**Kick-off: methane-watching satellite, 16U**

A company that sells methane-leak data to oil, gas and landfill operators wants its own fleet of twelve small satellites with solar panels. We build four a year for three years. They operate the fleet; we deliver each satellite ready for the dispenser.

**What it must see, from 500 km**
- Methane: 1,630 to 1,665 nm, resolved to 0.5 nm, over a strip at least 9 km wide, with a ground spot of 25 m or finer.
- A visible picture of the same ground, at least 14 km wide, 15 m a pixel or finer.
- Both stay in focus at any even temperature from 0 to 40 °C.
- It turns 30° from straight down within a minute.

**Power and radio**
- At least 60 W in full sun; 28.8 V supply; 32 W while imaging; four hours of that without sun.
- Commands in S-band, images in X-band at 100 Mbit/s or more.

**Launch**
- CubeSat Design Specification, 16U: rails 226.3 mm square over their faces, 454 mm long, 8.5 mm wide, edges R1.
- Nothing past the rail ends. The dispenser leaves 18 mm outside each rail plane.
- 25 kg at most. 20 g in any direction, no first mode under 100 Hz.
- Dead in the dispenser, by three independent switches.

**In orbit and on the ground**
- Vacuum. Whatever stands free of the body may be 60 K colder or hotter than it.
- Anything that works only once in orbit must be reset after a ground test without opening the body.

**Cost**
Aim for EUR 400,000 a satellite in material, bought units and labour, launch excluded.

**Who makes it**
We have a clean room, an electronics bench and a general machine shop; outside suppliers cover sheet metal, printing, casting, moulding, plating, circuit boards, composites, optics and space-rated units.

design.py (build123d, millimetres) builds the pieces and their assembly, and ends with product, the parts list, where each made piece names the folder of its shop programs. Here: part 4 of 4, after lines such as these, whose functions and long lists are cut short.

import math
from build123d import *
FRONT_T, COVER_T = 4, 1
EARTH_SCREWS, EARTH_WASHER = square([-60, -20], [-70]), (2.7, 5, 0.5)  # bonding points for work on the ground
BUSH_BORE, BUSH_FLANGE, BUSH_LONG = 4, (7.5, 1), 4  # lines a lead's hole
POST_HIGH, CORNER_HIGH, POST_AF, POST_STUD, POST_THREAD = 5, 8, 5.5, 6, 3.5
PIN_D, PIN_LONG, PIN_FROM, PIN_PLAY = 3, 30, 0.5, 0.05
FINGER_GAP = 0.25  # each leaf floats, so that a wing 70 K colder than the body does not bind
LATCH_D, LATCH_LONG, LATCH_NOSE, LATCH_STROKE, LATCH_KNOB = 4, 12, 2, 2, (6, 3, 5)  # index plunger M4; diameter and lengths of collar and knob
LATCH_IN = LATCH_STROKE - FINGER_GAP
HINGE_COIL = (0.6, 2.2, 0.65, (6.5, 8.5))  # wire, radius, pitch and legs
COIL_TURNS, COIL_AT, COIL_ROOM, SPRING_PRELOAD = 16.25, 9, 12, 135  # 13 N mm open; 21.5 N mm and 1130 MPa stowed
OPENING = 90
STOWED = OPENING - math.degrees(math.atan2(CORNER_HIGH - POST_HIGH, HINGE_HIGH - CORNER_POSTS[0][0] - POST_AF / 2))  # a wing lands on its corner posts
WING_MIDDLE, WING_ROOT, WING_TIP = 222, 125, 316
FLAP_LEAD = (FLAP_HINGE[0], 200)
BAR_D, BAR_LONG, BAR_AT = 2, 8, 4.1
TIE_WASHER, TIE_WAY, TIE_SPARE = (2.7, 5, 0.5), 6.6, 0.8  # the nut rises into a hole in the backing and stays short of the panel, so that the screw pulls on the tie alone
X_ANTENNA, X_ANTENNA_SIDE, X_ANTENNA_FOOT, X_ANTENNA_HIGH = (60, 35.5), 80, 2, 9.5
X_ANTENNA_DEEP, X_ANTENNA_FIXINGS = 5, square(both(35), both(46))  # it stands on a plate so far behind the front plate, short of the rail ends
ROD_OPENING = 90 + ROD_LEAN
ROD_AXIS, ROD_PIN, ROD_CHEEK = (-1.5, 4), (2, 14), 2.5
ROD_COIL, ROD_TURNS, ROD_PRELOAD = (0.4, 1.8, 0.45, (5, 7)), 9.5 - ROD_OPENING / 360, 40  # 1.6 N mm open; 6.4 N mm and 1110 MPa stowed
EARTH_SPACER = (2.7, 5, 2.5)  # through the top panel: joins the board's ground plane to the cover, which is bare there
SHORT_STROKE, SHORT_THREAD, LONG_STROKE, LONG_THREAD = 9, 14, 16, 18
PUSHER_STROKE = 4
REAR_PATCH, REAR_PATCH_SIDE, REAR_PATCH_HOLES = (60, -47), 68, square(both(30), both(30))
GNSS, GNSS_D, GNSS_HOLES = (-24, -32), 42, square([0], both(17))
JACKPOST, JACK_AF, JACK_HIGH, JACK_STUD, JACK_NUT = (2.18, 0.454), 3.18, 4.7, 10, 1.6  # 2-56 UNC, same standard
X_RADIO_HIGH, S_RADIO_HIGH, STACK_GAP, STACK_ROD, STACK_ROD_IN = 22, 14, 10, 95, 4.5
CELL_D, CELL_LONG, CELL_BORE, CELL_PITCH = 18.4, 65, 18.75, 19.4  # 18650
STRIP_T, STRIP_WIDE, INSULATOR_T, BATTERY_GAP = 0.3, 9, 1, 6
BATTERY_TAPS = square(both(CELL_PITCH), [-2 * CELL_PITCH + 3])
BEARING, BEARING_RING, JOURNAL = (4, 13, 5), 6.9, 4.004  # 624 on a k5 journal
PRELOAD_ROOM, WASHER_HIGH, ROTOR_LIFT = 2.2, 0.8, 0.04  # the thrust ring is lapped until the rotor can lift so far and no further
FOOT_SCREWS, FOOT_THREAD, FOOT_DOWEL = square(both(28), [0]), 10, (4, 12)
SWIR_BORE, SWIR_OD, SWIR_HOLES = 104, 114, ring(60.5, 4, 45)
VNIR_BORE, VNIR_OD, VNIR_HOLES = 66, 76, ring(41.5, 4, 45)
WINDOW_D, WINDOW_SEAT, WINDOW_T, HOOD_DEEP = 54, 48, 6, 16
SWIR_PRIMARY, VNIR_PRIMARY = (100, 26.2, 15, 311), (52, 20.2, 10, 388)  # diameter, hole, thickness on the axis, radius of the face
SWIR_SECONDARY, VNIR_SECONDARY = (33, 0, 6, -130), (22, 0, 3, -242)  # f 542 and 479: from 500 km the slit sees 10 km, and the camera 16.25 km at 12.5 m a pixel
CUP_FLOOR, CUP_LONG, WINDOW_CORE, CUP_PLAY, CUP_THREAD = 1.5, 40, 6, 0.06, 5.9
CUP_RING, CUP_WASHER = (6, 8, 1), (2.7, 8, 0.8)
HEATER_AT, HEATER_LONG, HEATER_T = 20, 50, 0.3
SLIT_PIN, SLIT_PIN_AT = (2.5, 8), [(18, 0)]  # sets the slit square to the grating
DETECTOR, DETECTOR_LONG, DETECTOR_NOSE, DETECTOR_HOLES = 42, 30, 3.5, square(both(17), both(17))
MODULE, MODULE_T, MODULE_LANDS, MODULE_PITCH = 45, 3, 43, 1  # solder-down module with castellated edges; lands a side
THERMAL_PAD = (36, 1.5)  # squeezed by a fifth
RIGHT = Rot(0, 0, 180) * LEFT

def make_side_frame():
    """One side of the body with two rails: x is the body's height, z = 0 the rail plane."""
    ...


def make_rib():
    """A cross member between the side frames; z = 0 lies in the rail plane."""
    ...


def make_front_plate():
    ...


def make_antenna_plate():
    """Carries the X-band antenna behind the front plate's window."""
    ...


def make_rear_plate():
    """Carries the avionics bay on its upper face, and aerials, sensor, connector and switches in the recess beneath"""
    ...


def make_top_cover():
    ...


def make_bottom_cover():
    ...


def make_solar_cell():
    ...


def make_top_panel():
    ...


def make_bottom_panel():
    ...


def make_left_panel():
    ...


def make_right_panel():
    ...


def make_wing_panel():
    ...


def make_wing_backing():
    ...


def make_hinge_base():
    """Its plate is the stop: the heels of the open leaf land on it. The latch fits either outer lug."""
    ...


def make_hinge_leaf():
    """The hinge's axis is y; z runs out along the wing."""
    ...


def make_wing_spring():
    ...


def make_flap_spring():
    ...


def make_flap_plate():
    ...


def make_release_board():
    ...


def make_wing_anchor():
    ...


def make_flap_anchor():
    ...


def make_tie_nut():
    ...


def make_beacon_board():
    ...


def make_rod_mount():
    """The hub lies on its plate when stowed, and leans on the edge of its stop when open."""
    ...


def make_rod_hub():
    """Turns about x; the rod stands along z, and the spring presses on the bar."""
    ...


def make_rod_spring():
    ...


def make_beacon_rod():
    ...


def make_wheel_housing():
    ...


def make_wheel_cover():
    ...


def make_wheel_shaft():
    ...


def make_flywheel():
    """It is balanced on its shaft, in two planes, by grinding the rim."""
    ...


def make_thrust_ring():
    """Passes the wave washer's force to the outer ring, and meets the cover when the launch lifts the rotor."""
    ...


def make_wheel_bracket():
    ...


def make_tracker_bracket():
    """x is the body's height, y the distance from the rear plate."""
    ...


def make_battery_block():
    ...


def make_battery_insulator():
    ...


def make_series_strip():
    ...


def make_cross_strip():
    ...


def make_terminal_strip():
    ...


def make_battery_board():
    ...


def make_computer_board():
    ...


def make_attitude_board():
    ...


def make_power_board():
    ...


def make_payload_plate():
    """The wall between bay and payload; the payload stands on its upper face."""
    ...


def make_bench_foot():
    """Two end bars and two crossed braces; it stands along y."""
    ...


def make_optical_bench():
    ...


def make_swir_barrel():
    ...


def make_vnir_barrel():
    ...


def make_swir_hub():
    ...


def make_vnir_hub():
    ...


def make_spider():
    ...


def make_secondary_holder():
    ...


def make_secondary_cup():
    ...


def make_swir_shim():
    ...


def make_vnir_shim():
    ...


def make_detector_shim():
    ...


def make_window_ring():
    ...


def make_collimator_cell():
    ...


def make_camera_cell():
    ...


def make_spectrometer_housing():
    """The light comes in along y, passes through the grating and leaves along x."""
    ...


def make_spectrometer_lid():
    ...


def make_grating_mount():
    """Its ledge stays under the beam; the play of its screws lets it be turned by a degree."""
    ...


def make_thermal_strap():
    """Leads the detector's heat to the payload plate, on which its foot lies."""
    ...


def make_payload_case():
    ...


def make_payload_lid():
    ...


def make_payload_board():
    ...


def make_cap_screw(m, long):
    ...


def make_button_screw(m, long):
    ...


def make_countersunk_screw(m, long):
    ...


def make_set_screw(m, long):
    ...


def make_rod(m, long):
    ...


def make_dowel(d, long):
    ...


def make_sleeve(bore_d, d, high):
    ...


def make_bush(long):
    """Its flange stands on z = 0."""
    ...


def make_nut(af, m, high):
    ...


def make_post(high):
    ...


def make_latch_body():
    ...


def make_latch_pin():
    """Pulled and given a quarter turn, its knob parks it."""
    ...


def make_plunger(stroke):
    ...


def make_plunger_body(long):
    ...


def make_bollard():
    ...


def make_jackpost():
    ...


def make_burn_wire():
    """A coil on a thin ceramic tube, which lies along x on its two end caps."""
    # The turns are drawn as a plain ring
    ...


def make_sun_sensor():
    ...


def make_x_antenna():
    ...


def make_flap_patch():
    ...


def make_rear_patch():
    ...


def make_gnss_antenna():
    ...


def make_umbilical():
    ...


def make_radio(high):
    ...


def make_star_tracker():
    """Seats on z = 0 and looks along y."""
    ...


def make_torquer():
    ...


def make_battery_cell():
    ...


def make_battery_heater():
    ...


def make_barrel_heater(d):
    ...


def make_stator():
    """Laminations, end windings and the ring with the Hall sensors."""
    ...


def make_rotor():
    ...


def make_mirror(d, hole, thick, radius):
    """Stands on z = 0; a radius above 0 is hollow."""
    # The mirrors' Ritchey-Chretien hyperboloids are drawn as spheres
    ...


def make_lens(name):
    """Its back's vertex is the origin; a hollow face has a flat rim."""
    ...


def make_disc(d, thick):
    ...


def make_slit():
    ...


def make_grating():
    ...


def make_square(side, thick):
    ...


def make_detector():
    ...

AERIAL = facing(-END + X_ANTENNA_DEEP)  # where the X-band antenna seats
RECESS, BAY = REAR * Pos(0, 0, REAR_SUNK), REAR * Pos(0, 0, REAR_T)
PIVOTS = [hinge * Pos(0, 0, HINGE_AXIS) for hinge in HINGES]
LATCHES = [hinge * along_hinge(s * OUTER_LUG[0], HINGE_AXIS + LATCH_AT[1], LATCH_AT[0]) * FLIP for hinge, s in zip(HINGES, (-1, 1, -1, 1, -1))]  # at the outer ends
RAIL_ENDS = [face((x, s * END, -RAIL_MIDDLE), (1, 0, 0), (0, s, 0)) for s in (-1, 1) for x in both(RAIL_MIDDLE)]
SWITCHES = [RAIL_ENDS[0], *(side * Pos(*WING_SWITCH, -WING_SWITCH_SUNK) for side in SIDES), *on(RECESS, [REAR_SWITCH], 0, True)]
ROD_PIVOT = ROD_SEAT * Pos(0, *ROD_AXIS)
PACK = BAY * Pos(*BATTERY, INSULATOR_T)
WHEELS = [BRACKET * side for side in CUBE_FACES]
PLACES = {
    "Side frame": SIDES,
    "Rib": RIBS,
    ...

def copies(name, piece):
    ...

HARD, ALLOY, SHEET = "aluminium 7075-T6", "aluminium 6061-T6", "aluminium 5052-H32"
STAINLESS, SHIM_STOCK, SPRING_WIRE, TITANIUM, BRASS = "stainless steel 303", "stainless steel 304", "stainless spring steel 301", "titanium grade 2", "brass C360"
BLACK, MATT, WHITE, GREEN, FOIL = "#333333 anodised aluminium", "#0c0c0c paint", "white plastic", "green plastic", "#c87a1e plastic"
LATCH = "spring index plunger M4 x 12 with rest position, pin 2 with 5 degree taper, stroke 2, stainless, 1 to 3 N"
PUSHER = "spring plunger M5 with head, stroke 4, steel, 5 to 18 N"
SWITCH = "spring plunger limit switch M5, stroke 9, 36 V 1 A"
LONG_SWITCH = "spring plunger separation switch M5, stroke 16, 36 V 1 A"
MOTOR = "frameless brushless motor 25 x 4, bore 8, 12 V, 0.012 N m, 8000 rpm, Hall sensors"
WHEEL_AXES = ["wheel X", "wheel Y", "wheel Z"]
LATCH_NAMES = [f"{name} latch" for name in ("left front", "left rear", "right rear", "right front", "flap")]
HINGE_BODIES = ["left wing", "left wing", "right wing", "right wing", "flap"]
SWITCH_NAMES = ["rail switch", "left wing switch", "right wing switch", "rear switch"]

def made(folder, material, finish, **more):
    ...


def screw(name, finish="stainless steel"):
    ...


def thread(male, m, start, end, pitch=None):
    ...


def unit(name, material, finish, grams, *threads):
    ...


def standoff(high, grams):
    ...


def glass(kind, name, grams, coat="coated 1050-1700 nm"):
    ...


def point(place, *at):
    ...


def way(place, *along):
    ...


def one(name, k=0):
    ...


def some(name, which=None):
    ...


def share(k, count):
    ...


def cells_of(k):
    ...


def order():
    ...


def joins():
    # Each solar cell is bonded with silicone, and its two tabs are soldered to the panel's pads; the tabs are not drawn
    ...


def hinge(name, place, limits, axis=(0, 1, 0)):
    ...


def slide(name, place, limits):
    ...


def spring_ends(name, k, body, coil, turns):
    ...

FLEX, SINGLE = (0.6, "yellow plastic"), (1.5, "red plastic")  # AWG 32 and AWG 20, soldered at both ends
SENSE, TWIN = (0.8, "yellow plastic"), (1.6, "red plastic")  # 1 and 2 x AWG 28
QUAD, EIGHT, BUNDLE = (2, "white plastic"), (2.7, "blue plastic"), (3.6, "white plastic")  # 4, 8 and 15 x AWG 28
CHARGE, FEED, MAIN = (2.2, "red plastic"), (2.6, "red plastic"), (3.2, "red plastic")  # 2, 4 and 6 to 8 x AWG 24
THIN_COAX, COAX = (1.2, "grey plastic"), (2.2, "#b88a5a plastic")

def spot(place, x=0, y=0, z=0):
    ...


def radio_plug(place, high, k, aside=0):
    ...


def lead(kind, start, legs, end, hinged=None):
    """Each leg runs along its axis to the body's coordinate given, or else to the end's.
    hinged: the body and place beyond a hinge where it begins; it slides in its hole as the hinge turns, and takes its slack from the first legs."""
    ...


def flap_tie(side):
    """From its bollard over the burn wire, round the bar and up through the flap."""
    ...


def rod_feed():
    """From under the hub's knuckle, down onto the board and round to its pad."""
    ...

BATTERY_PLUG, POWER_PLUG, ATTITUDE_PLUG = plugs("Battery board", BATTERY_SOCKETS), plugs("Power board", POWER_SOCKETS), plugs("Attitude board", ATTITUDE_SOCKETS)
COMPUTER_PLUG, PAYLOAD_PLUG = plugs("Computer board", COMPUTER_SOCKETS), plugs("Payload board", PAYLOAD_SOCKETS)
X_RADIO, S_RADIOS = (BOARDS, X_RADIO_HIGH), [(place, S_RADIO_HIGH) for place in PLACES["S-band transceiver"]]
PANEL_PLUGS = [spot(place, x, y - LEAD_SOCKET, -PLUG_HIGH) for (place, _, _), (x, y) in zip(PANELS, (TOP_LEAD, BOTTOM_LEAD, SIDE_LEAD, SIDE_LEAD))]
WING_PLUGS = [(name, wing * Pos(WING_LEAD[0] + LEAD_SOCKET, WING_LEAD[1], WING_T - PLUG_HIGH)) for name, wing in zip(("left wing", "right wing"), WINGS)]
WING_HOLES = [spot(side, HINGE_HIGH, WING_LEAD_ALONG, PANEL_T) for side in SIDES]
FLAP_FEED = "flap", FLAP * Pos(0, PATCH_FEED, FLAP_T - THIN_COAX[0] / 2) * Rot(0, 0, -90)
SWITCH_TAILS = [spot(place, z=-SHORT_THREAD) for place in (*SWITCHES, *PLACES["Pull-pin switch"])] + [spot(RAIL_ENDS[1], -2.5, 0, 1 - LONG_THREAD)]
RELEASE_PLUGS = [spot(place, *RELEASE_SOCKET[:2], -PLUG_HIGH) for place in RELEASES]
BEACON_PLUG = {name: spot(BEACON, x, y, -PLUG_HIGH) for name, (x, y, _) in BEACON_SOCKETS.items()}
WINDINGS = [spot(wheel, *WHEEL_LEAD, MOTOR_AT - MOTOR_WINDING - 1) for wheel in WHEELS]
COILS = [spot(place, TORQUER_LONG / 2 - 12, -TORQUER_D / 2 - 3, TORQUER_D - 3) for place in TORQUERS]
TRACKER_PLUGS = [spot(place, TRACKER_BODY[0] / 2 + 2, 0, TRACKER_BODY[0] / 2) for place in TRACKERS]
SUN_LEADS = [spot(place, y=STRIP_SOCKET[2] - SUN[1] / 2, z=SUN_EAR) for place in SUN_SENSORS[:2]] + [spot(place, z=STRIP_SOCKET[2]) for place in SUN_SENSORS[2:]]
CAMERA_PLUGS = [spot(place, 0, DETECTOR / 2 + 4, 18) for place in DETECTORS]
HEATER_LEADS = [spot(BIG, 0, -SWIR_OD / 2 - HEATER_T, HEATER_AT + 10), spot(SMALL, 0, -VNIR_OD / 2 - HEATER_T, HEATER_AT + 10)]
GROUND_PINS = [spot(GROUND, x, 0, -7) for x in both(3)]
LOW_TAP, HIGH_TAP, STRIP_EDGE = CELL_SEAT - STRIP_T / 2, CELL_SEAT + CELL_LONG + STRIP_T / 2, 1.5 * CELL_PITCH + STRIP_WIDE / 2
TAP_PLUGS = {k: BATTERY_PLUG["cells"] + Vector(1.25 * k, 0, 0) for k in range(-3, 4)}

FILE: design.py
def harness():
    # The leads follow frame, plates and bench, clear of the covers; their plugs, lacing and epoxy dots are not drawn
    return [
        # solar strings
        lead(TWIN, PANEL_PLUGS[0], "z96 x y127 z y", BATTERY_PLUG["top"]),
        lead(TWIN, PANEL_PLUGS[1], "z-107 y108 x-10 z19 x z y", BATTERY_PLUG["bottom"]),
        lead(TWIN, PANEL_PLUGS[2], "x-93 z91 y89 x z101 y127 z y", BATTERY_PLUG["left"]),
        lead(TWIN, PANEL_PLUGS[3], "x99 y88 x82 z91 x z101 y127 z y", BATTERY_PLUG["right"]),
        lead(TWIN, WING_HOLES[0], "x-62 y107 z75 x z y", BATTERY_PLUG["left wing"], WING_PLUGS[0]),
        lead(TWIN, WING_HOLES[1], "x93 z86 y-75 z96 y89 x y127 z y", BATTERY_PLUG["right wing"], WING_PLUGS[1]),
        # battery: terminals, cell taps, heater, inhibit switches and ground supply
        *(lead(SINGLE, spot(PACK, x, y, HIGH_TAP + STRIP_T / 2), "y", spot(PLACES["Battery board"][0], x, y)) for x, y in BATTERY_TAPS),
        lead(SENSE, spot(PACK, STRIP_EDGE, -CELL_PITCH, LOW_TAP), "x93.2 y127 z x y", TAP_PLUGS[3]),
        lead(SENSE, spot(PACK, STRIP_EDGE, 0, HIGH_TAP), "x93.2 y126 z x y", TAP_PLUGS[2]),
        lead(SENSE, spot(PACK, STRIP_EDGE, CELL_PITCH, LOW_TAP), "x93.2 y125 z x y", TAP_PLUGS[1]),
        lead(SENSE, spot(PACK, 0, STRIP_EDGE, HIGH_TAP), "z92 y125 z y", TAP_PLUGS[0]),
        lead(SENSE, spot(PACK, -STRIP_EDGE, CELL_PITCH, LOW_TAP), "x6.8 y125 z x y", TAP_PLUGS[-1]),
        lead(SENSE, spot(PACK, -STRIP_EDGE, 0, HIGH_TAP), "x6.8 y126 z x y", TAP_PLUGS[-2]),
        lead(SENSE, spot(PACK, -STRIP_EDGE, -CELL_PITCH, LOW_TAP), "x6.8 y127 z x y", TAP_PLUGS[-3]),
        lead(QUAD, spot(PLACES["Battery heater"][0], 30, -20, HEATER_T), "z98 x66 y126 x z y", BATTERY_PLUG["heater"]),
        lead(TWIN, SWITCH_TAILS[0], "y-202 x-94 z-89 y-18 x97 y107 z-20 y123 z x y", BATTERY_PLUG["rail switch"]),
        lead(TWIN, SWITCH_TAILS[5], "x89 z-89 x99 y108 x89 z-19 x101 z x y", BATTERY_PLUG["separation switch"]),
        lead(TWIN, SWITCH_TAILS[3], "y195 z5 x76 y108 z x y", BATTERY_PLUG["rear switch"]),
        lead(QUAD, SWITCH_TAILS[4], "y195 z5 y108 x z y", BATTERY_PLUG["pull pin"]),
        lead(CHARGE, GROUND_PINS[1], "y199 x-2 z y123 x y", BATTERY_PLUG["ground"]),
        lead(EIGHT, GROUND_PINS[0], "y201 z-25 x28 y x1 z x", COMPUTER_PLUG["ground"]),
        # power and bus
        lead(MAIN, BATTERY_PLUG["out"], "y109 z22 x z y", POWER_PLUG["battery"]),
        lead(BUNDLE, POWER_PLUG["computer"], "y108 x z98 y z", COMPUTER_PLUG["hub"]),
        lead(MAIN, POWER_PLUG["attitude"], "y108 x-5 z104 x y z", ATTITUDE_PLUG["supply"]),
        lead(FEED, POWER_PLUG["X-band"], "y108 x-94 z106 y x z", radio_plug(*X_RADIO, 0, -6)),
        lead(FEED, POWER_PLUG["S-band 1"], "y116 z103 x-93 y x z", radio_plug(*S_RADIOS[0], 0)),
        lead(FEED, POWER_PLUG["S-band 2"], "y116 z103 y x z", radio_plug(*S_RADIOS[1], 0)),
        lead(MAIN, POWER_PLUG["payload"], "y108 x-91 z-96 x y z", PAYLOAD_PLUG["feed"]),
        flap_tie(-1), flap_tie(1),
        lead(TWIN, RELEASE_PLUGS[0], "x-94 z15 x-104 y z x", POWER_PLUG["left tie 1"]),
        lead(TWIN, RELEASE_PLUGS[1], "x-99 y-52 z-88 y108 z y x", POWER_PLUG["left tie 2"]),
        lead(TWIN, RELEASE_PLUGS[2], "x98 z-8 y-18 x-97 z-88 y108 z33 y z x", POWER_PLUG["right tie 1"]),
        lead(TWIN, RELEASE_PLUGS[3], "x80 y88 z77 x-99 z88 y z x", POWER_PLUG["right tie 2"]),
        lead(TWIN, RELEASE_PLUGS[4], "x98 z-11 y-15 x-77 z7 y85 z97 y114 z x-95 y x", POWER_PLUG["flap tie"]),
        lead(TWIN, BEACON_PLUG["burn"], "z93 y163 x-85 y x-95 z x", POWER_PLUG["beacon tie"]),
        lead(TWIN, spot(SWITCHES[1], 2.5, 0, 1 - SHORT_THREAD), "z76 x-84 z88 x-97 y108 z y x", POWER_PLUG["left switch"]),
        lead(TWIN, SWITCH_TAILS[2], "x87 y-52 z95 y-17 x-93 y89 x-74 y108 z x-95 y x", POWER_PLUG["right switch"]),
        # attitude control
        lead(EIGHT, WINDINGS[0], "x95 y200 z94 x5 z y x", ATTITUDE_PLUG["wheel 1"]),
        lead(EIGHT, WINDINGS[1], "y160 z-38 y177 z-55 x95 z-5 y146 x5 y163 z y x", ATTITUDE_PLUG["wheel 2"]),
        lead(EIGHT, WINDINGS[2], "z-59 x95 z-26 y x1 z x", ATTITUDE_PLUG["wheel 3"]),
        lead(TWIN, COILS[0], "z x-2 y x", ATTITUDE_PLUG["torquer 1"]),
        lead(TWIN, COILS[1], "x-2 z y x", ATTITUDE_PLUG["torquer 2"]),
        lead(TWIN, COILS[2], "z-14 y108 z-1 x0 z y x", ATTITUDE_PLUG["torquer 3"]),
        lead(QUAD, TRACKER_PLUGS[0], "y114 x-99 y z x", ATTITUDE_PLUG["tracker 1"]),
        lead(QUAD, TRACKER_PLUGS[1], "z-7 y163 x-98 z y x", ATTITUDE_PLUG["tracker 2"]),
        lead(QUAD, SUN_LEADS[0], "y203.5 z94 x-4 y160 x y z", ATTITUDE_PLUG["sun 1"]),
        lead(QUAD, SUN_LEADS[1], "y203.5 z-92 x-41 z-8 x y159 z94 y z", ATTITUDE_PLUG["sun 2"]),
        lead(QUAD, SUN_LEADS[2], "y-208 x-103 z87 y-110 x-90 y-97 z100 y89 x y z", ATTITUDE_PLUG["sun 4"]),
        lead(QUAD, SUN_LEADS[3], "y160 x-50 z94 y x z", ATTITUDE_PLUG["sun 3"]),
        # aerials
        lead(COAX, spot(AERIAL, *X_ANTENNA), "y-205 x99 z88 y108 x6 y z104 x z", radio_plug(*X_RADIO, 1)),
        lead(COAX, spot(RECESS, *REAR_PATCH), "y186 z-63 x95 y207 z93 x z109 y z", radio_plug(*S_RADIOS[0], 2)),
        lead(THIN_COAX, spot(RIGHT, *FLAP_LEAD, -3), "x99 z14 y-18 x29 z77 y75 z99 y x z", radio_plug(*S_RADIOS[1], 2), FLAP_FEED),
        lead(THIN_COAX, BEACON_PLUG["feed"], "z108 y x z", radio_plug(*S_RADIOS[0], 1)),
        rod_feed(),
        lead(THIN_COAX, spot(RECESS, *GNSS), "y208 z-7 x-1 z y x", COMPUTER_PLUG["GNSS"]),
        # payload
        lead(EIGHT, PAYLOAD_PLUG["images"], "z-95 y107 x-23 z-12 x y159 z106 y z", radio_plug(*X_RADIO, 0, 6)),
        lead(EIGHT, CAMERA_PLUGS[0], "z76 x48 y33 z5 y x-2 z x", PAYLOAD_PLUG["camera 1"]),
        lead(EIGHT, CAMERA_PLUGS[1], "z-12 y z x", PAYLOAD_PLUG["camera 2"]),
        lead(QUAD, HEATER_LEADS[0], "z-26 y-52 x-23 z-92 x y z", PAYLOAD_PLUG["heater 1"]),
        lead(QUAD, HEATER_LEADS[1], "z-93 y-19 x y z", PAYLOAD_PLUG["heater 2"]),
    ]


if __name__ == "__main__":
    assembly = Compound(children=[
        *copies("Side frame", make_side_frame()),  # Side frame
        *copies("Rib", make_rib()),  # Rib
        *copies("Rib dowel", make_dowel(3, 10)),  # Rib dowel
        *copies("Rib screw", make_cap_screw(3, 16)),  # Rib screw
        *copies("Rail plug", make_set_screw(3, 4)),  # Rail plug
        *copies("Front plate", make_front_plate()),  # Front plate
        *copies("Front screw", make_button_screw(3, 10)),  # Front screw
        *copies("Earth washer", make_sleeve(*EARTH_WASHER)),  # Earth washer
        *copies("Earth screw", make_button_screw(2.5, 4)),  # Earth screw
        *copies("Rear plate", make_rear_plate()),  # Rear plate
        *copies("Rear screw", make_button_screw(3, 10)),  # Rear screw
        *copies("Top cover", make_top_cover()),  # Top cover
        *copies("Bottom cover", make_bottom_cover()),  # Bottom cover
        *copies("Cover screw", make_button_screw(2.5, 6)),  # Cover screw
        *copies("Cover bush", make_bush(COVER_T)),  # Cover bush
        *copies("Lead bush", make_bush(BUSH_LONG)),  # Lead bush
        *copies("Top panel", make_top_panel()),  # Top panel
        *copies("Bottom panel", make_bottom_panel()),  # Bottom panel
        *copies("Left panel", make_left_panel()),  # Left panel
        *copies("Right panel", make_right_panel()),  # Right panel
        *copies("Panel screw", make_button_screw(2.5, 8)),  # Panel screw
        *copies("Side screw", make_button_screw(2.5, 6)),  # Side screw
        *copies("Wing post", make_post(POST_HIGH)),  # Wing post
        *copies("Corner post", make_post(CORNER_HIGH)),  # Corner post
        *copies("Solar cell", make_solar_cell()),  # Solar cell
        *copies("Wing backing", make_wing_backing()),  # Wing backing
        *copies("Wing panel", make_wing_panel()),  # Wing panel
        *copies("Wing screw", make_button_screw(2.5, 6)),  # Wing screw
        *copies("Tie nut", make_tie_nut()),  # Tie nut
        *copies("Tie washer", make_sleeve(*TIE_WASHER)),  # Tie washer
        *copies("Tie screw", make_button_screw(2.5, 8)),  # Tie screw
        *copies("Hinge base", make_hinge_base()),  # Hinge base
        *copies("Hinge leaf", make_hinge_leaf()),  # Hinge leaf
        *copies("Hinge pin", make_dowel(PIN_D, PIN_LONG)),  # Hinge pin
        *copies("Wing spring", make_wing_spring()),  # Wing spring
        *copies("Flap spring", make_flap_spring()),  # Flap spring
        *copies("Latch body", make_latch_body()),  # Latch body
        *copies("Latch pin", make_latch_pin()),  # Latch pin
        *copies("Hinge screw", make_button_screw(2.5, 6)),  # Hinge screw
        *copies("Flap plate", make_flap_plate()),  # Flap plate
        *copies("Flap patch antenna", make_flap_patch()),  # Flap patch antenna
        *copies("Flap screw", make_button_screw(2.5, 5)),  # Flap screw
        *copies("Release board", make_release_board()),  # Release board
        *copies("Burn wire", make_burn_wire()),  # Burn wire
        *copies("Wing anchor", make_wing_anchor()),  # Wing anchor
        *copies("Flap anchor", make_flap_anchor()),  # Flap anchor
        *copies("Anchor bar", make_dowel(BAR_D, BAR_LONG)),  # Anchor bar
        *copies("Bollard", make_bollard()),  # Bollard
        *copies("Release screw", make_button_screw(2.5, 8)),  # Release screw
        *copies("Switch body", make_plunger_body(SHORT_THREAD)),  # Switch body
        *copies("Switch plunger", make_plunger(SHORT_STROKE)),  # Switch plunger
        *copies("Separation switch body", make_plunger_body(LONG_THREAD)),  # Separation switch body
        *copies("Separation switch plunger", make_plunger(LONG_STROKE)),  # Separation switch plunger
        *copies("Pusher body", make_plunger_body(SHORT_THREAD)),  # Pusher body
        *copies("Pusher pin", make_plunger(PUSHER_STROKE)),  # Pusher pin
        *copies("Sun sensor", make_sun_sensor()),  # Sun sensor
        *copies("Fitting screw", make_button_screw(2.5, 10)),  # Fitting screw
        *copies("Sensor screw", make_button_screw(2.5, 6)),  # Sensor screw
        *copies("Earth spacer", make_sleeve(*EARTH_SPACER)),  # Earth spacer
        *copies("Beacon board", make_beacon_board()),  # Beacon board
        *copies("Beacon screw", make_button_screw(2.5, 12)),  # Beacon screw
        *copies("Rod mount", make_rod_mount()),  # Rod mount
        *copies("Rod pin", make_dowel(*ROD_PIN)),  # Rod pin
        *copies("Rod spring", make_rod_spring()),  # Rod spring
        *copies("Rod hub", make_rod_hub()),  # Rod hub
        *copies("Beacon rod", make_beacon_rod()),  # Beacon rod
        *copies("X-band antenna", make_x_antenna()),  # X-band antenna
        *copies("Antenna screw", make_button_screw(3, 10)),  # Antenna screw
        *copies("Antenna plate", make_antenna_plate()),  # Antenna plate
        *copies("Antenna spacer", make_sleeve(3.2, 6, X_ANTENNA_DEEP)),  # Antenna spacer
        *copies("Antenna plate screw", make_button_screw(3, 12)),  # Antenna plate screw
        *copies("Rear patch antenna", make_rear_patch()),  # Rear patch antenna
        *copies("GNSS antenna", make_gnss_antenna()),  # GNSS antenna
        *copies("Ground connector", make_umbilical()),  # Ground connector
        *copies("Jackpost", make_jackpost()),  # Jackpost
        *copies("Jackpost nut", make_nut(JACK_AF, JACKPOST[0], JACK_NUT)),  # Jackpost nut
        *copies("Pull-pin switch", make_plunger_body(SHORT_THREAD)),  # Pull-pin switch
        *copies("Stack rod", make_rod(3, STACK_ROD)),  # Stack rod
        *copies("X-band transmitter", make_radio(X_RADIO_HIGH)),  # X-band transmitter
        *copies("S-band transceiver", make_radio(S_RADIO_HIGH)),  # S-band transceiver
        *copies("Stack spacer", make_sleeve(3.2, 6, STACK_GAP)),  # Stack spacer
        *copies("Computer board", make_computer_board()),  # Computer board
        *copies("Attitude board", make_attitude_board()),  # Attitude board
        *copies("Power board", make_power_board()),  # Power board
        *copies("Stack nut", make_nut(5.5, 3, 2.4)),  # Stack nut
        *copies("Battery block", make_battery_block()),  # Battery block
        *copies("Battery cell", make_battery_cell()),  # Battery cell
        *copies("Series strip", make_series_strip()),  # Series strip
        *copies("Cross strip", make_cross_strip()),  # Cross strip
        *copies("Terminal strip", make_terminal_strip()),  # Terminal strip
        *copies("Battery insulator", make_battery_insulator()),  # Battery insulator
        *copies("Battery heater", make_battery_heater()),  # Battery heater
        *copies("Battery spacer", make_sleeve(3.2, 6, BATTERY_GAP)),  # Battery spacer
        *copies("Battery board", make_battery_board()),  # Battery board
        *copies("Battery screw", make_cap_screw(3, 16)),  # Battery screw
        *copies("Bay screw", make_countersunk_screw(3, 10)),  # Bay screw
        *copies("Corner screw", make_countersunk_screw(3, 20)),  # Corner screw
        *copies("Wheel bracket", make_wheel_bracket()),  # Wheel bracket
        *copies("Wheel housing", make_wheel_housing()),  # Wheel housing
        *copies("Wheel stator", make_stator()),  # Wheel stator
        *copies("Wheel rotor", make_rotor()),  # Wheel rotor
        *copies("Wheel shaft", make_wheel_shaft()),  # Wheel shaft
        *copies("Flywheel", make_flywheel()),  # Flywheel
        *copies("Bearing inner ring", make_sleeve(BEARING[0], BEARING_RING, BEARING[2])),  # Bearing inner ring
        *copies("Bearing outer ring", make_sleeve(BEARING_RING + 0.1, BEARING[1], BEARING[2])),  # Bearing outer ring
        *copies("Thrust ring", make_thrust_ring()),  # Thrust ring
        *copies("Wave washer", make_sleeve(9.8, 12.7, WASHER_HIGH)),  # Wave washer
        *copies("Wheel cover", make_wheel_cover()),  # Wheel cover
        *copies("Wheel cover screw", make_cap_screw(2.5, 8)),  # Wheel cover screw
        *copies("Wheel screw", make_cap_screw(3, 35)),  # Wheel screw
        *copies("Tracker bracket", make_tracker_bracket()),  # Tracker bracket
        *copies("Star tracker", make_star_tracker()),  # Star tracker
        *copies("Tracker screw", make_cap_screw(3, 45)),  # Tracker screw
        *copies("Tracker bracket screw", make_countersunk_screw(4, 12)),  # Tracker bracket screw
        *copies("Magnetic torquer", make_torquer()),  # Magnetic torquer
        *copies("Torquer screw", make_cap_screw(3, 8)),  # Torquer screw
        *copies("Payload plate", make_payload_plate()),  # Payload plate
        *copies("Payload dowel", make_dowel(4, 12)),  # Payload dowel
        *copies("Payload screw", make_cap_screw(4, 16)),  # Payload screw
        *copies("Bench foot", make_bench_foot()),  # Bench foot
        *copies("Foot dowel", make_dowel(*FOOT_DOWEL)),  # Foot dowel
        *copies("Foot screw", make_cap_screw(5, 16)),  # Foot screw
        *copies("Bench screw", make_cap_screw(5, 20)),  # Bench screw
        *copies("Optical bench", make_optical_bench()),  # Optical bench
        *copies("SWIR barrel", make_swir_barrel()),  # SWIR barrel
        *copies("VNIR barrel", make_vnir_barrel()),  # VNIR barrel
        *copies("Barrel screw", make_cap_screw(3, 12)),  # Barrel screw
        *copies("SWIR heater", make_barrel_heater(SWIR_OD)),  # SWIR heater
        *copies("VNIR heater", make_barrel_heater(VNIR_OD)),  # VNIR heater
        *copies("SWIR mirror hub", make_swir_hub()),  # SWIR mirror hub
        *copies("VNIR mirror hub", make_vnir_hub()),  # VNIR mirror hub
        *copies("Hub screw", make_cap_screw(3, 16)),  # Hub screw
        *copies("SWIR primary mirror", make_mirror(*SWIR_PRIMARY)),  # SWIR primary mirror
        *copies("VNIR primary mirror", make_mirror(*VNIR_PRIMARY)),  # VNIR primary mirror
        *copies("Spider", make_spider()),  # Spider
        *copies("Spider screw", make_button_screw(2.5, 8)),  # Spider screw
        *copies("SWIR focus shim", make_swir_shim()),  # SWIR focus shim
        *copies("Secondary holder", make_secondary_holder()),  # Secondary holder
        *copies("Secondary screw", make_cap_screw(3, 14)),  # Secondary screw
        *copies("SWIR secondary mirror", make_mirror(*SWIR_SECONDARY)),  # SWIR secondary mirror
        *copies("VNIR focus shim", make_vnir_shim()),  # VNIR focus shim
        *copies("VNIR window", make_sleeve(WINDOW_CORE, WINDOW_D, WINDOW_T)),  # VNIR window
        *copies("Secondary cup", make_secondary_cup()),  # Secondary cup
        *copies("Cup ring", make_sleeve(*CUP_RING)),  # Cup ring
        *copies("Cup washer", make_sleeve(*CUP_WASHER)),  # Cup washer
        *copies("Cup screw", make_button_screw(2.5, 6)),  # Cup screw
        *copies("VNIR secondary mirror", make_mirror(*VNIR_SECONDARY)),  # VNIR secondary mirror
        *copies("Window ring", make_window_ring()),  # Window ring
        *copies("Spectrometer housing", make_spectrometer_housing()),  # Spectrometer housing
        *copies("Housing dowel", make_dowel(3, 10)),  # Housing dowel
        *copies("Housing screw", make_cap_screw(4, 16)),  # Housing screw
        *copies("Spectrometer lid", make_spectrometer_lid()),  # Spectrometer lid
        *copies("Lid screw", make_button_screw(3, 10)),  # Lid screw
        *copies("Collimator cell", make_collimator_cell()),  # Collimator cell
        *copies("Camera cell", make_camera_cell()),  # Camera cell
        *copies("Slit lens", make_lens("Slit lens")),  # Slit lens
        *copies("Collimator meniscus", make_lens("Collimator meniscus")),  # Collimator meniscus
        *copies("Collimator", make_lens("Collimator")),  # Collimator
        *copies("Camera lens", make_lens("Camera lens")),  # Camera lens
        *copies("Middle camera lens", make_lens("Middle camera lens")),  # Middle camera lens
        *copies("Rear camera lens", make_lens("Rear camera lens")),  # Rear camera lens
        *copies("Slit", make_slit()),  # Slit
        *copies("Slit pin", make_dowel(*SLIT_PIN)),  # Slit pin
        *copies("Grating mount", make_grating_mount()),  # Grating mount
        *copies("Grating", make_grating()),  # Grating
        *copies("Grating screw", make_cap_screw(3, 12)),  # Grating screw
        *copies("Detector shim", make_detector_shim()),  # Detector shim
        *copies("SWIR detector", make_detector()),  # SWIR detector
        *copies("VNIR detector", make_detector()),  # VNIR detector
        *copies("Strip filter", make_disc(18, 1.5)),  # Strip filter
        *copies("Detector screw", make_cap_screw(3, 35)),  # Detector screw
        *copies("Thermal strap", make_thermal_strap()),  # Thermal strap
        *copies("Strap screw", make_cap_screw(3, 6)),  # Strap screw
        *copies("Payload case", make_payload_case()),  # Payload case
        *copies("Thermal pad", make_square(*THERMAL_PAD)),  # Thermal pad
        *copies("Graphics module", make_square(MODULE, MODULE_T)),  # Graphics module
        *copies("Payload board", make_payload_board()),  # Payload board
        *copies("Payload board screw", make_button_screw(2.5, 6)),  # Payload board screw
        *copies("Payload lid", make_payload_lid()),  # Payload lid
        *copies("Case screw", make_cap_screw(3, 35)),  # Case screw
    ])

    product = {
        "name": "16U methane-monitoring CubeSat satellite with deployable solar wings",
        "yearly": 4,  # a fleet of twelve in three years
        # Screws, nuts and posts get thread lock; the two on the polycarbonate rod mount are staked with epoxy instead.
        "pieces": {
            "Side frame": made("side_frame", HARD, BLACK),
            "Rib": made("rib", HARD, BLACK),
            "Rib dowel": {"bought": "ISO2338 3x10"},
            "Rib screw": screw("ISO4762 M3x16"),
            "Rail plug": screw("ISO4026 M3x4"),
            "Front plate": made("front_plate", ALLOY, BLACK),
            "Front screw": screw("ISO7380 M3x10"),
            "Earth washer": unit("small washer DIN 433, 2.7 x 5 x 0.5, brass", "brass", "brass", 0.06),
            "Earth screw": screw("ISO7380 M2.5x4", "brass"),
            "Rear plate": made("rear_plate", ALLOY, BLACK),
            "Rear screw": screw("ISO7380 M3x10"),
            "Top cover": made("top_cover", SHEET, BLACK),
            "Bottom cover": made("bottom_cover", SHEET, BLACK),
            "Cover screw": screw("ISO7380 M2.5x6"),
            "Cover bush": unit("PEEK shoulder bush 4 x 6 x 1, flange 7.5 x 1", "PEEK plastic", "#c9b79c plastic", 0.06),
            "Lead bush": unit("PEEK shoulder bush 4 x 6 x 4, flange 7.5 x 1", "PEEK plastic", "#c9b79c plastic", 0.12),
            "Top panel": made("top_panel", "FR4", WHITE),
            "Bottom panel": made("bottom_panel", "FR4", WHITE),
            "Left panel": made("left_panel", "FR4", WHITE),
            "Right panel": made("right_panel", "FR4", WHITE),
            "Panel screw": screw("ISO7380 M2.5x8"),
            "Side screw": screw("ISO7380 M2.5x6"),
            "Wing post": standoff(POST_HIGH, 1.23),
            "Corner post": standoff(CORNER_HIGH, 1.9),
            "Solar cell": unit("triple-junction GaAs solar cell 40 x 80 with cover glass and bypass diode, 2.4 V 0.5 A", "glass", "#1b1858 plastic", 3.6),
            "Wing backing": made("wing_backing", "FR4", WHITE),
            "Wing panel": made("wing_panel", "FR4", WHITE),
            "Wing screw": screw("ISO7380 M2.5x6"),
            "Tie nut": made("tie_nut", STAINLESS, "stainless steel"),
            "Tie washer": unit("small washer DIN 433, 2.7 x 5 x 0.5, stainless", "stainless steel", "stainless steel", 0.05),
            "Tie screw": screw("ISO7380 M2.5x8"),
            "Hinge base": made("hinge_base", HARD, BLACK),
            "Hinge leaf": made("hinge_leaf", HARD, BLACK),
            "Hinge pin": {"bought": "ISO2338 3x30", "finish": "stainless steel"},
            "Wing spring": made("wing_spring", SPRING_WIRE, "stainless steel", flexible=True),
            "Flap spring": made("flap_spring", SPRING_WIRE, "stainless steel", flexible=True),
            "Latch body": unit(LATCH, "stainless steel", "stainless steel", 1.4, thread(True, LATCH_D, 0, -LATCH_LONG)),
            "Latch pin": unit(LATCH, "hardened steel", "blackened steel", 1.5),
            "Hinge screw": screw("ISO7380 M2.5x6"),
            "Flap plate": made("flap_plate", HARD, BLACK),
            "Flap patch antenna": unit("S-band patch antenna 60 x 60 with MMCX plug, 2.0 to 2.3 GHz", "laminate", "#e4e0d0 plastic", 20),
            "Flap screw": screw("ISO7380 M2.5x5"),
            "Release board": made("release_board", "FR4", GREEN),
            "Burn wire": unit("nichrome burn wire coil 1.8 x 3 on a zirconia tube with tinned end caps, 12 ohm, 5 V", "ceramic and nickel-chromium steel", "nickel", 0.1),
            "Wing anchor": made("wing_anchor", HARD, "aluminium"),
            "Flap anchor": made("flap_anchor", HARD, "aluminium"),
            "Anchor bar": {"bought": "ISO2338 2x8", "finish": "stainless steel"},
            "Bollard": unit("stainless flanged bush 2.7 x 4 x 3, flange 6 x 0.6", "stainless steel", "stainless steel", 0.24),
            "Release screw": screw("ISO7380 M2.5x8"),
            "Switch body": unit(SWITCH, "brass", "brass", 3.3, thread(True, 5, 0, -SHORT_THREAD)),
            "Switch plunger": unit(SWITCH, "steel", "blackened steel", 0.8),
            "Separation switch body": unit(LONG_SWITCH, "brass", "brass", 3.7, thread(True, 5, 0, -LONG_THREAD)),
            "Separation switch plunger": unit(LONG_SWITCH, "steel", "blackened steel", 1.2),
            "Pusher body": unit(PUSHER, "mild steel", "blackened steel", 3.1, thread(True, 5, 0, -SHORT_THREAD)),
            "Pusher pin": unit(PUSHER, "hardened steel", "hardened steel", 0.5),
            "Sun sensor": unit("two-axis fine sun sensor 50 x 14, 3.3 V 10 mW", "aluminium", "#242428 paint", 7),
            "Fitting screw": screw("ISO7380 M2.5x10"),
            "Sensor screw": screw("ISO7380 M2.5x6"),
            "Earth spacer": unit("brass round spacer M2.5 x 2.5, plain, outside 5, nickel-plated", "brass", "nickel", 0.29),
            "Beacon board": made("beacon_board", "FR4", WHITE),
            "Beacon screw": screw("ISO7380 M2.5x12"),
            "Rod mount": made("rod_mount", "PC", WHITE),
            "Rod pin": {"bought": "ISO2338 2x14", "finish": "stainless steel"},
            "Rod spring": made("rod_spring", SPRING_WIRE, "stainless steel", flexible=True),
            "Rod hub": made("rod_hub", BRASS, "nickel"),
            "Beacon rod": made("beacon_rod", BRASS, "gold"),
            "X-band antenna": unit("X-band patch array antenna 80 x 80 with radome, 8.0 to 8.4 GHz", "aluminium and laminate", "#dcdcdc paint", 95),
            "Antenna screw": screw("ISO7380 M3x10"),
            "Antenna plate": made("antenna_plate", ALLOY, BLACK),
            "Antenna spacer": unit("aluminium round spacer M3 x 5, plain, outside 6", "aluminium", "aluminium", 0.27),
            "Antenna plate screw": screw("ISO7380 M3x12"),
            "Rear patch antenna": unit("S-band patch antenna 68 x 68 on a backplate, 2.0 to 2.3 GHz", "aluminium and laminate", "#e4e0d0 plastic", 55),
            "GNSS antenna": unit("active GNSS patch antenna 42 x 9, 3.3 V 50 mW", "ceramic", "white plastic", 25),
            "Ground connector": unit("Micro-D 15 panel socket, 3 A a pin", "aluminium", "nickel", 4),
            "Jackpost": unit("Micro-D jackpost 2-56, stud 10, MIL-DTL-83513/05", "stainless steel", "stainless steel", 0.5, thread(True, JACKPOST[0], 0, -JACK_STUD, JACKPOST[1])),
            "Jackpost nut": unit("small hexagon nut 2-56, 3.18 across flats", "stainless steel", "stainless steel", 0.07, thread(False, JACKPOST[0], 0, JACK_NUT, JACKPOST[1])),
            "Pull-pin switch": unit("two-pole pull-pin socket switch M5, 36 V 1 A", "brass", "brass", 3.3, thread(True, 5, 0, -SHORT_THREAD)),
            "Stack rod": screw("ROD M3x95"),
            "X-band transmitter": unit("X-band transmitter, PC/104 case, 12 V 14 W, 150 Mbit/s", "aluminium", "aluminium", 400),
            "S-band transceiver": unit("S-band transceiver, PC/104 case, 12 V 5 W", "aluminium", "#c8b070 paint", 250),
            "Stack spacer": unit("aluminium round spacer M3 x 10, plain, outside 6", "aluminium", "aluminium", 0.55),
            "Computer board": made("computer_board", "FR4", GREEN),
            "Attitude board": made("attitude_board", "FR4", GREEN),
            "Power board": made("power_board", "FR4", GREEN),
            "Stack nut": screw("ISO4032 M3"),
            "Battery block": made("battery_block", ALLOY, "#6c6a62 anodised aluminium"),
            "Battery cell": unit("lithium-ion cell 18650, 3.6 V 3 Ah, 10.8 Wh", "nickel-plated steel", "#3f8f6a plastic", 48),
            "Series strip": made("series_strip", "nickel silver", "nickel silver"),
            "Cross strip": made("cross_strip", "nickel silver", "nickel silver"),
            "Terminal strip": made("terminal_strip", "nickel silver", "nickel silver"),
            "Battery insulator": made("battery_insulator", "phenolic laminate", "#b8862b plastic"),
            "Battery heater": unit("polyimide foil heater 70 x 50, 28 V 6 W, with thermistor, thermostat and thermal fuse", "polyimide", FOIL, 2),
            "Battery spacer": unit("aluminium round spacer M3 x 6, plain, outside 6", "aluminium", "aluminium", 0.33),
            "Battery board": made("battery_board", "FR4", GREEN),
            "Battery screw": screw("ISO4762 M3x16"),
            "Bay screw": screw("ISO10642 M3x10"),
            "Corner screw": screw("ISO10642 M3x20"),
            "Wheel bracket": made("wheel_bracket", ALLOY, "aluminium"),
            "Wheel housing": made("wheel_housing", ALLOY, "aluminium"),
            "Wheel stator": unit(MOTOR, "laminated silicon steel and copper", "copper", 14),
            "Wheel rotor": unit(MOTOR, "steel ring with samarium-cobalt magnets", "nickel", 5),
            "Wheel shaft": made("wheel_shaft", STAINLESS, "stainless steel"),
            "Flywheel": made("flywheel", STAINLESS, "stainless steel"),
            "Bearing inner ring": {"bought": "BEARING 624"},
            "Bearing outer ring": {"bought": "BEARING 624"},
            "Thrust ring": made("thrust_ring", STAINLESS, "stainless steel"),
            "Wave washer": unit("wave spring washer for bearing 624, 12.7 x 9.8 x 0.2, free height 1.5, 20 N at 0.8", "spring steel", "steel", 0.08),
            "Wheel cover": made("wheel_cover", ALLOY, "aluminium"),
            "Wheel cover screw": screw("ISO4762 M2.5x8"),
            "Wheel screw": screw("ISO4762 M3x35"),
            "Tracker bracket": made("tracker_bracket", ALLOY, "aluminium"),
            "Star tracker": unit("star tracker camera with baffle 40 x 40 x 80, 5 V 1 W, 10 arcsec", "aluminium and glass", "black paint", 170),
            "Tracker screw": screw("ISO4762 M3x45"),
            "Tracker bracket screw": screw("ISO10642 M4x12"),
            "Magnetic torquer": unit("magnetic torquer rod 12 x 88, 5 V 0.8 W, 1 A m2", "copper on soft iron", "copper", 70),
            "Torquer screw": screw("ISO4762 M3x8"),
            "Payload plate": made("payload_plate", HARD, BLACK),
            "Payload dowel": {"bought": "ISO2338 4x12"},
            "Payload screw": screw("ISO4762 M4x16"),
            "Bench foot": made("bench_foot", TITANIUM, "titanium"),
            "Foot dowel": {"bought": "ISO2338 4x12"},
            "Foot screw": screw("ISO4762 M5x16"),
            "Bench screw": screw("ISO4762 M5x20"),
            "Optical bench": made("optical_bench", ALLOY, BLACK),
            "SWIR barrel": made("swir_barrel", ALLOY, MATT),
            "VNIR barrel": made("vnir_barrel", ALLOY, MATT),
            "Barrel screw": screw("ISO4762 M3x12"),
            "SWIR heater": unit("polyimide foil heater 350 x 50, 28 V 8 W, with thermistor, thermostat and thermal fuse", "polyimide", FOIL, 8),
            "VNIR heater": unit("polyimide foil heater 230 x 50, 28 V 5 W, with thermistor, thermostat and thermal fuse", "polyimide", FOIL, 5),
            "SWIR mirror hub": made("swir_hub", ALLOY, MATT),
            "VNIR mirror hub": made("vnir_hub", ALLOY, MATT),
            "Hub screw": screw("ISO4762 M3x16"),
            "SWIR primary mirror": unit("diamond-turned concave hyperbolic mirror 100, R 311, cored, aluminium 6061, gold-coated", "aluminium", "gold", 338),
            "VNIR primary mirror": unit("diamond-turned concave hyperbolic mirror 52, R 388, cored, aluminium 6061, silver-coated", "aluminium", "chrome", 51),
            "Spider": made("spider", ALLOY, MATT),
            "Spider screw": screw("ISO7380 M2.5x8"),
            "SWIR focus shim": made("swir_shim", SHIM_STOCK, "stainless steel"),
            "Secondary holder": made("secondary_holder", ALLOY, MATT),
            "Secondary screw": screw("ISO4762 M3x14"),
            "SWIR secondary mirror": unit("diamond-turned convex hyperbolic mirror 33, R 130, aluminium 6061, gold-coated", "aluminium", "gold", 12.6),
            "VNIR focus shim": made("vnir_shim", SHIM_STOCK, "stainless steel"),
            "VNIR window": unit("fused silica window 54 x 6, cored 6, coated", "glass", "clear glass", 30),
            "Secondary cup": made("secondary_cup", ALLOY, MATT),
            "Cup ring": unit("flat silicone washer 6 x 8 x 1, 70 Shore A, low outgassing", "silicone", "black rubber", 0.03),
            "Cup washer": unit("large washer DIN 9021, 2.7 x 8 x 0.8, stainless, blackened", "stainless steel", "blackened steel", 0.28),
            "Cup screw": screw("ISO7380 M2.5x6", "blackened steel"),
            "VNIR secondary mirror": unit("diamond-turned convex hyperbolic mirror 22, R 242, aluminium 6061, silver-coated", "aluminium", "chrome", 3),
            "Window ring": made("window_ring", ALLOY, "#77777a paint"),
            "Spectrometer housing": made("spectrometer_housing", ALLOY, BLACK),
            "Housing dowel": {"bought": "ISO2338 3x10"},
            "Housing screw": screw("ISO4762 M4x16"),
            "Spectrometer lid": made("spectrometer_lid", ALLOY, BLACK),

            "Lid screw": screw("ISO7380 M3x10"),
            "Collimator cell": made("collimator_cell", ALLOY, BLACK),
            "Camera cell": made("camera_cell", ALLOY, BLACK),
            "Slit lens": glass("positive meniscus", "Slit lens", 5.4),
            "Collimator meniscus": glass("negative meniscus", "Collimator meniscus", 3.3),
            "Collimator": glass("positive meniscus", "Collimator", 4.5),
            "Camera lens": glass("positive meniscus", "Camera lens", 8.5, "band-pass coated 1625-1670 nm"),
            "Middle camera lens": glass("biconcave", "Middle camera lens", 11.3),
            "Rear camera lens": glass("biconvex", "Rear camera lens", 5.2),
            "Slit": unit("etched optical slit 0.02 x 11 in a 42 mm disc with a pin hole", "stainless steel", "blackened steel", 5.4),
            "Slit pin": {"bought": "ISO2338 2.5x8"},
            "Grating mount": made("grating_mount", ALLOY, BLACK),
            "Grating": unit("transmission grating 25 x 25 x 3, 860 lines/mm, fused silica", "glass", "clear glass", 4.1),
            "Grating screw": screw("ISO4762 M3x12"),
            "Detector shim": made("detector_shim", ALLOY, "aluminium"),
            "SWIR detector": unit("cooled InGaAs area camera core 42 x 42, 12 V 6 W", "aluminium", "#8a8f98 paint", 150, thread(False, 3, DETECTOR_LONG, DETECTOR_LONG - 7)),
            "VNIR detector": unit("CMOS area camera core 42 x 42, 1300 pixels of 0.012 across, 12 V 3 W", "aluminium", "#8a8f98 paint", 120, thread(False, 3, DETECTOR_LONG, DETECTOR_LONG - 7)),
            "Strip filter": unit("four-band strip filter 18 x 1.5: 480, 545, 660, 840 nm", "glass", "clear glass", 1),
            "Detector screw": screw("ISO4762 M3x35"),
            "Thermal strap": made("thermal_strap", "copper", "copper"),
            "Strap screw": screw("ISO4762 M3x6"),
            "Payload case": made("payload_case", ALLOY, BLACK),
            "Thermal pad": unit("thermal gap pad 36 x 36 x 1.5, 3 W/m K", "silicone", "#7f8ca0 plastic", 4.5),
            "Graphics module": unit("solder-down computer module 45 x 45, 172 castellated contacts, with graphics processor and 128 GB flash, 5 V 6 W", "laminate", "#20402a plastic", 12),
            "Payload board": made("payload_board", "FR4", GREEN),
            "Payload board screw": screw("ISO7380 M2.5x6"),
            "Payload lid": made("payload_lid", ALLOY, BLACK),
            "Case screw": screw("ISO4762 M3x35"),
        },
        "bodies": {
            "body": [],
            **{name: [one("Wing panel", k), one("Wing backing", k), *some("Solar cell", cells_of(4 + k)), *some("Wing screw", share(k, 6)),
                      *(copy for piece in ("Hinge leaf", "Tie nut", "Tie washer", "Tie screw") for copy in some(piece, share(k, 2)))]
               for k, name in enumerate(("left wing", "right wing"))},
            "flap": ["Hinge leaf-5", "Flap plate-1", "Flap patch antenna-1", *some("Flap screw")],
            "beacon": ["Rod hub-1", "Beacon rod-1"],
            **{name: [one("Wheel shaft", k), one("Flywheel", k), one("Wheel rotor", k), *some("Bearing inner ring", share(k, 2))] for k, name in enumerate(WHEEL_AXES)},
            **{name: [one("Latch pin", k)] for k, name in enumerate(LATCH_NAMES)},
            **{name: [one("Switch plunger", k)] for k, name in enumerate(SWITCH_NAMES)},
            "separation switch": ["Separation switch plunger-1"], "left pusher": ["Pusher pin-1"], "right pusher": ["Pusher pin-2"],
        },
        "joins": joins(),
        # Hinge bores and cams are dry-lubricated. Four springs open a wing with 0.086 to 0.052 N m against 0.008 of friction: in orbit, or with its weight hung up.
        "joints": [
            {**hinge("left wing", PIVOTS[0], [-STOWED, 0]), "holds_by": ["Latch pin-1", "Hinge leaf-1"]},
            {**hinge("right wing", PIVOTS[2], [-STOWED, 0]), "holds_by": ["Latch pin-3", "Hinge leaf-3"]},
            {**hinge("flap", PIVOTS[4], [0, OPENING]), "holds_by": ["Latch pin-5", "Hinge leaf-5"]},  # the latch holds it open; shut, it is held by its tie
            hinge("beacon", ROD_PIVOT, [0, ROD_OPENING], (1, 0, 0)),
            *({"name": name, "type": "hinge", "on": "body", "moves": name, "at": point(wheel), "axis": way(wheel)} for name, wheel in zip(WHEEL_AXES, WHEELS)),
            *(slide(name, latch, [-LATCH_IN, FINGER_GAP] if "flap" in name else [0, LATCH_STROKE]) for name, latch in zip(LATCH_NAMES, LATCHES)),
            *(slide(name, place, [0, SHORT_STROKE]) for name, place in zip(SWITCH_NAMES, SWITCHES)),
            slide("separation switch", RAIL_ENDS[1], [0, LONG_STROKE]),
            *(slide(name, place, [0, PUSHER_STROKE]) for name, place in zip(("left pusher", "right pusher"), RAIL_ENDS[2:])),
        ],
        "stops": [
            {"joint": "left wing", "at": 0, "between": ["Hinge leaf-1", "Hinge base-1"]},
            {"joint": "right wing", "at": 0, "between": ["Hinge leaf-3", "Hinge base-3"]},
            {"joint": "flap", "at": OPENING, "between": ["Hinge leaf-5", "Hinge base-5"]},
            {"joint": "left wing", "at": -STOWED, "between": ["Wing backing-1", "Corner post-1"]},
            {"joint": "right wing", "at": -STOWED, "between": ["Wing backing-2", "Corner post-3"]},
            {"joint": "flap", "at": 0, "between": ["Flap plate-1", "Flap anchor-1"]},
            *({"joint": "beacon", "at": at, "between": ["Rod hub-1", "Rod mount-1"]} for at in (0, ROD_OPENING)),
        ],
        "followers": [
            *({"joint": name, "between": [one("Latch pin", k), one("Hinge leaf", k)], "toward": -1} for k, name in enumerate(LATCH_NAMES)),
            *({"joint": f"{name} wing switch", "between": [one("Switch plunger", k + 1), one("Wing backing", k)], "toward": -1} for k, name in enumerate(("left", "right"))),
        ],
        "springs": [*(spring_ends("Wing spring", k, HINGE_BODIES[k // 2], HINGE_COIL, COIL_TURNS) for k in range(8)),
                    *(spring_ends("Flap spring", k, "flap", HINGE_COIL, COIL_TURNS + OPENING / 360) for k in range(2)), spring_ends("Rod spring", 0, "beacon", ROD_COIL, ROD_TURNS)],
        # Each flywheel has 95,000 g mm2 and stores 60 mN m s at 6,000 rpm.
        "drives": [{"joint": name, "by": [one("Wheel stator", k), one("Wheel rotor", k)], "rated": 0.007, "peak": 0.01, "speed": 6000 * 6, "brake": False} for k, name in enumerate(WHEEL_AXES)],
        # Rails
        #   array, 43 to 48 V, 68 V cold and unloaded, 0.5 A a string: six strings, each behind its blocking diode, two to each of three step-down chargers (100 V, 1 A) on the battery board,
        #     which track their best point; the ground connector feeds all three
        #   battery, 28.8 V (33.2 V full), 6 Ah, 6.3 A fuse: 8 x 2 cells with monitor, taps and thermistor; feeds the power board and the battery heater (0.2 A, own transistor)
        #   payload, battery voltage, 3 A fuse and switch on the power board: the payload board makes 12 V for both detectors and 5 V for its module, and switches both barrel heaters
        #   12 V, 5 A converter on the power board: X-band transmitter 1.2 A, two S-band transceivers 0.4 A each, attitude board 2.8 A at peak on two contacts,
        #     each behind an electronic circuit breaker (2.1, 1.1, 1.1 and 3.7 A) that the computer can switch off
        #   5 V, 5 A converter on the power board, behind an arming switch: five release boards and the beacon's, 0.83 A each, one transistor each, fired two at a time
        #   3.3 V, from a 3.8 V converter on the power board through a regulator that limits at 0.7 A and that a watchdog switches off and on: computer board 0.2 A, with the GNSS antenna on its coaxial line
        # Drives and sensors
        #   wheels X, Y, Z: a DRV8313 each on the attitude board (12 V, good for 2.5 A, chopped at the motor's 0.8 A), three phases and three Hall signals in one eight-core lead;
        #     no brakes: a slowing wheel's power goes into resistors that are switched in at 13.2 V
        #   torquers: DRV8833 bridges on the attitude board's own 5 V, 0.16 A each; star trackers: that 5 V and CAN; sun sensors: its 3.3 V and I2C
        #   wing switches: through the power board to the computer's inputs
        # Stop circuit: battery, array and ground supply meet on one bus, and three transistors lie in series between it and every load, each worked by a switch of its own: the rail switch's
        #   and the separation switch's in the outlet, the rear switch's in the return. The pull pin opens the first two as well. Any one cuts every rail, drive and heater from every source.
        #   The battery board's own supply passes three small transistors, one worked by each of the same switches; behind them the ground connector feeds it through a diode, for charging.
        "cables": harness(),
        "balances": True,  # it flies; on the ground a handling frame holds it by its rails
        "order": order(),
        "show": [
            {"move": {"left wing": -STOWED, "right wing": -STOWED, "beacon": ROD_OPENING}, "seconds": 1},
            {"move": {"left wing": 0, "right wing": 0}, "seconds": 2},
            {"move": {"flap": OPENING, "beacon": 0}, "seconds": 1},
            {"move": {"wheel X": 1440, "wheel Y": -1080, "wheel Z": 720}, "seconds": 2, "steady": True},
        ],
        "spec": {"size": [2 * WING_TIP, None, None], "grams": 25000, "volts": 28.8, "watts": 32, "hot": {"Battery heater-1": 30, "SWIR heater-1": 25, "VNIR heater-1": 25}},
    }
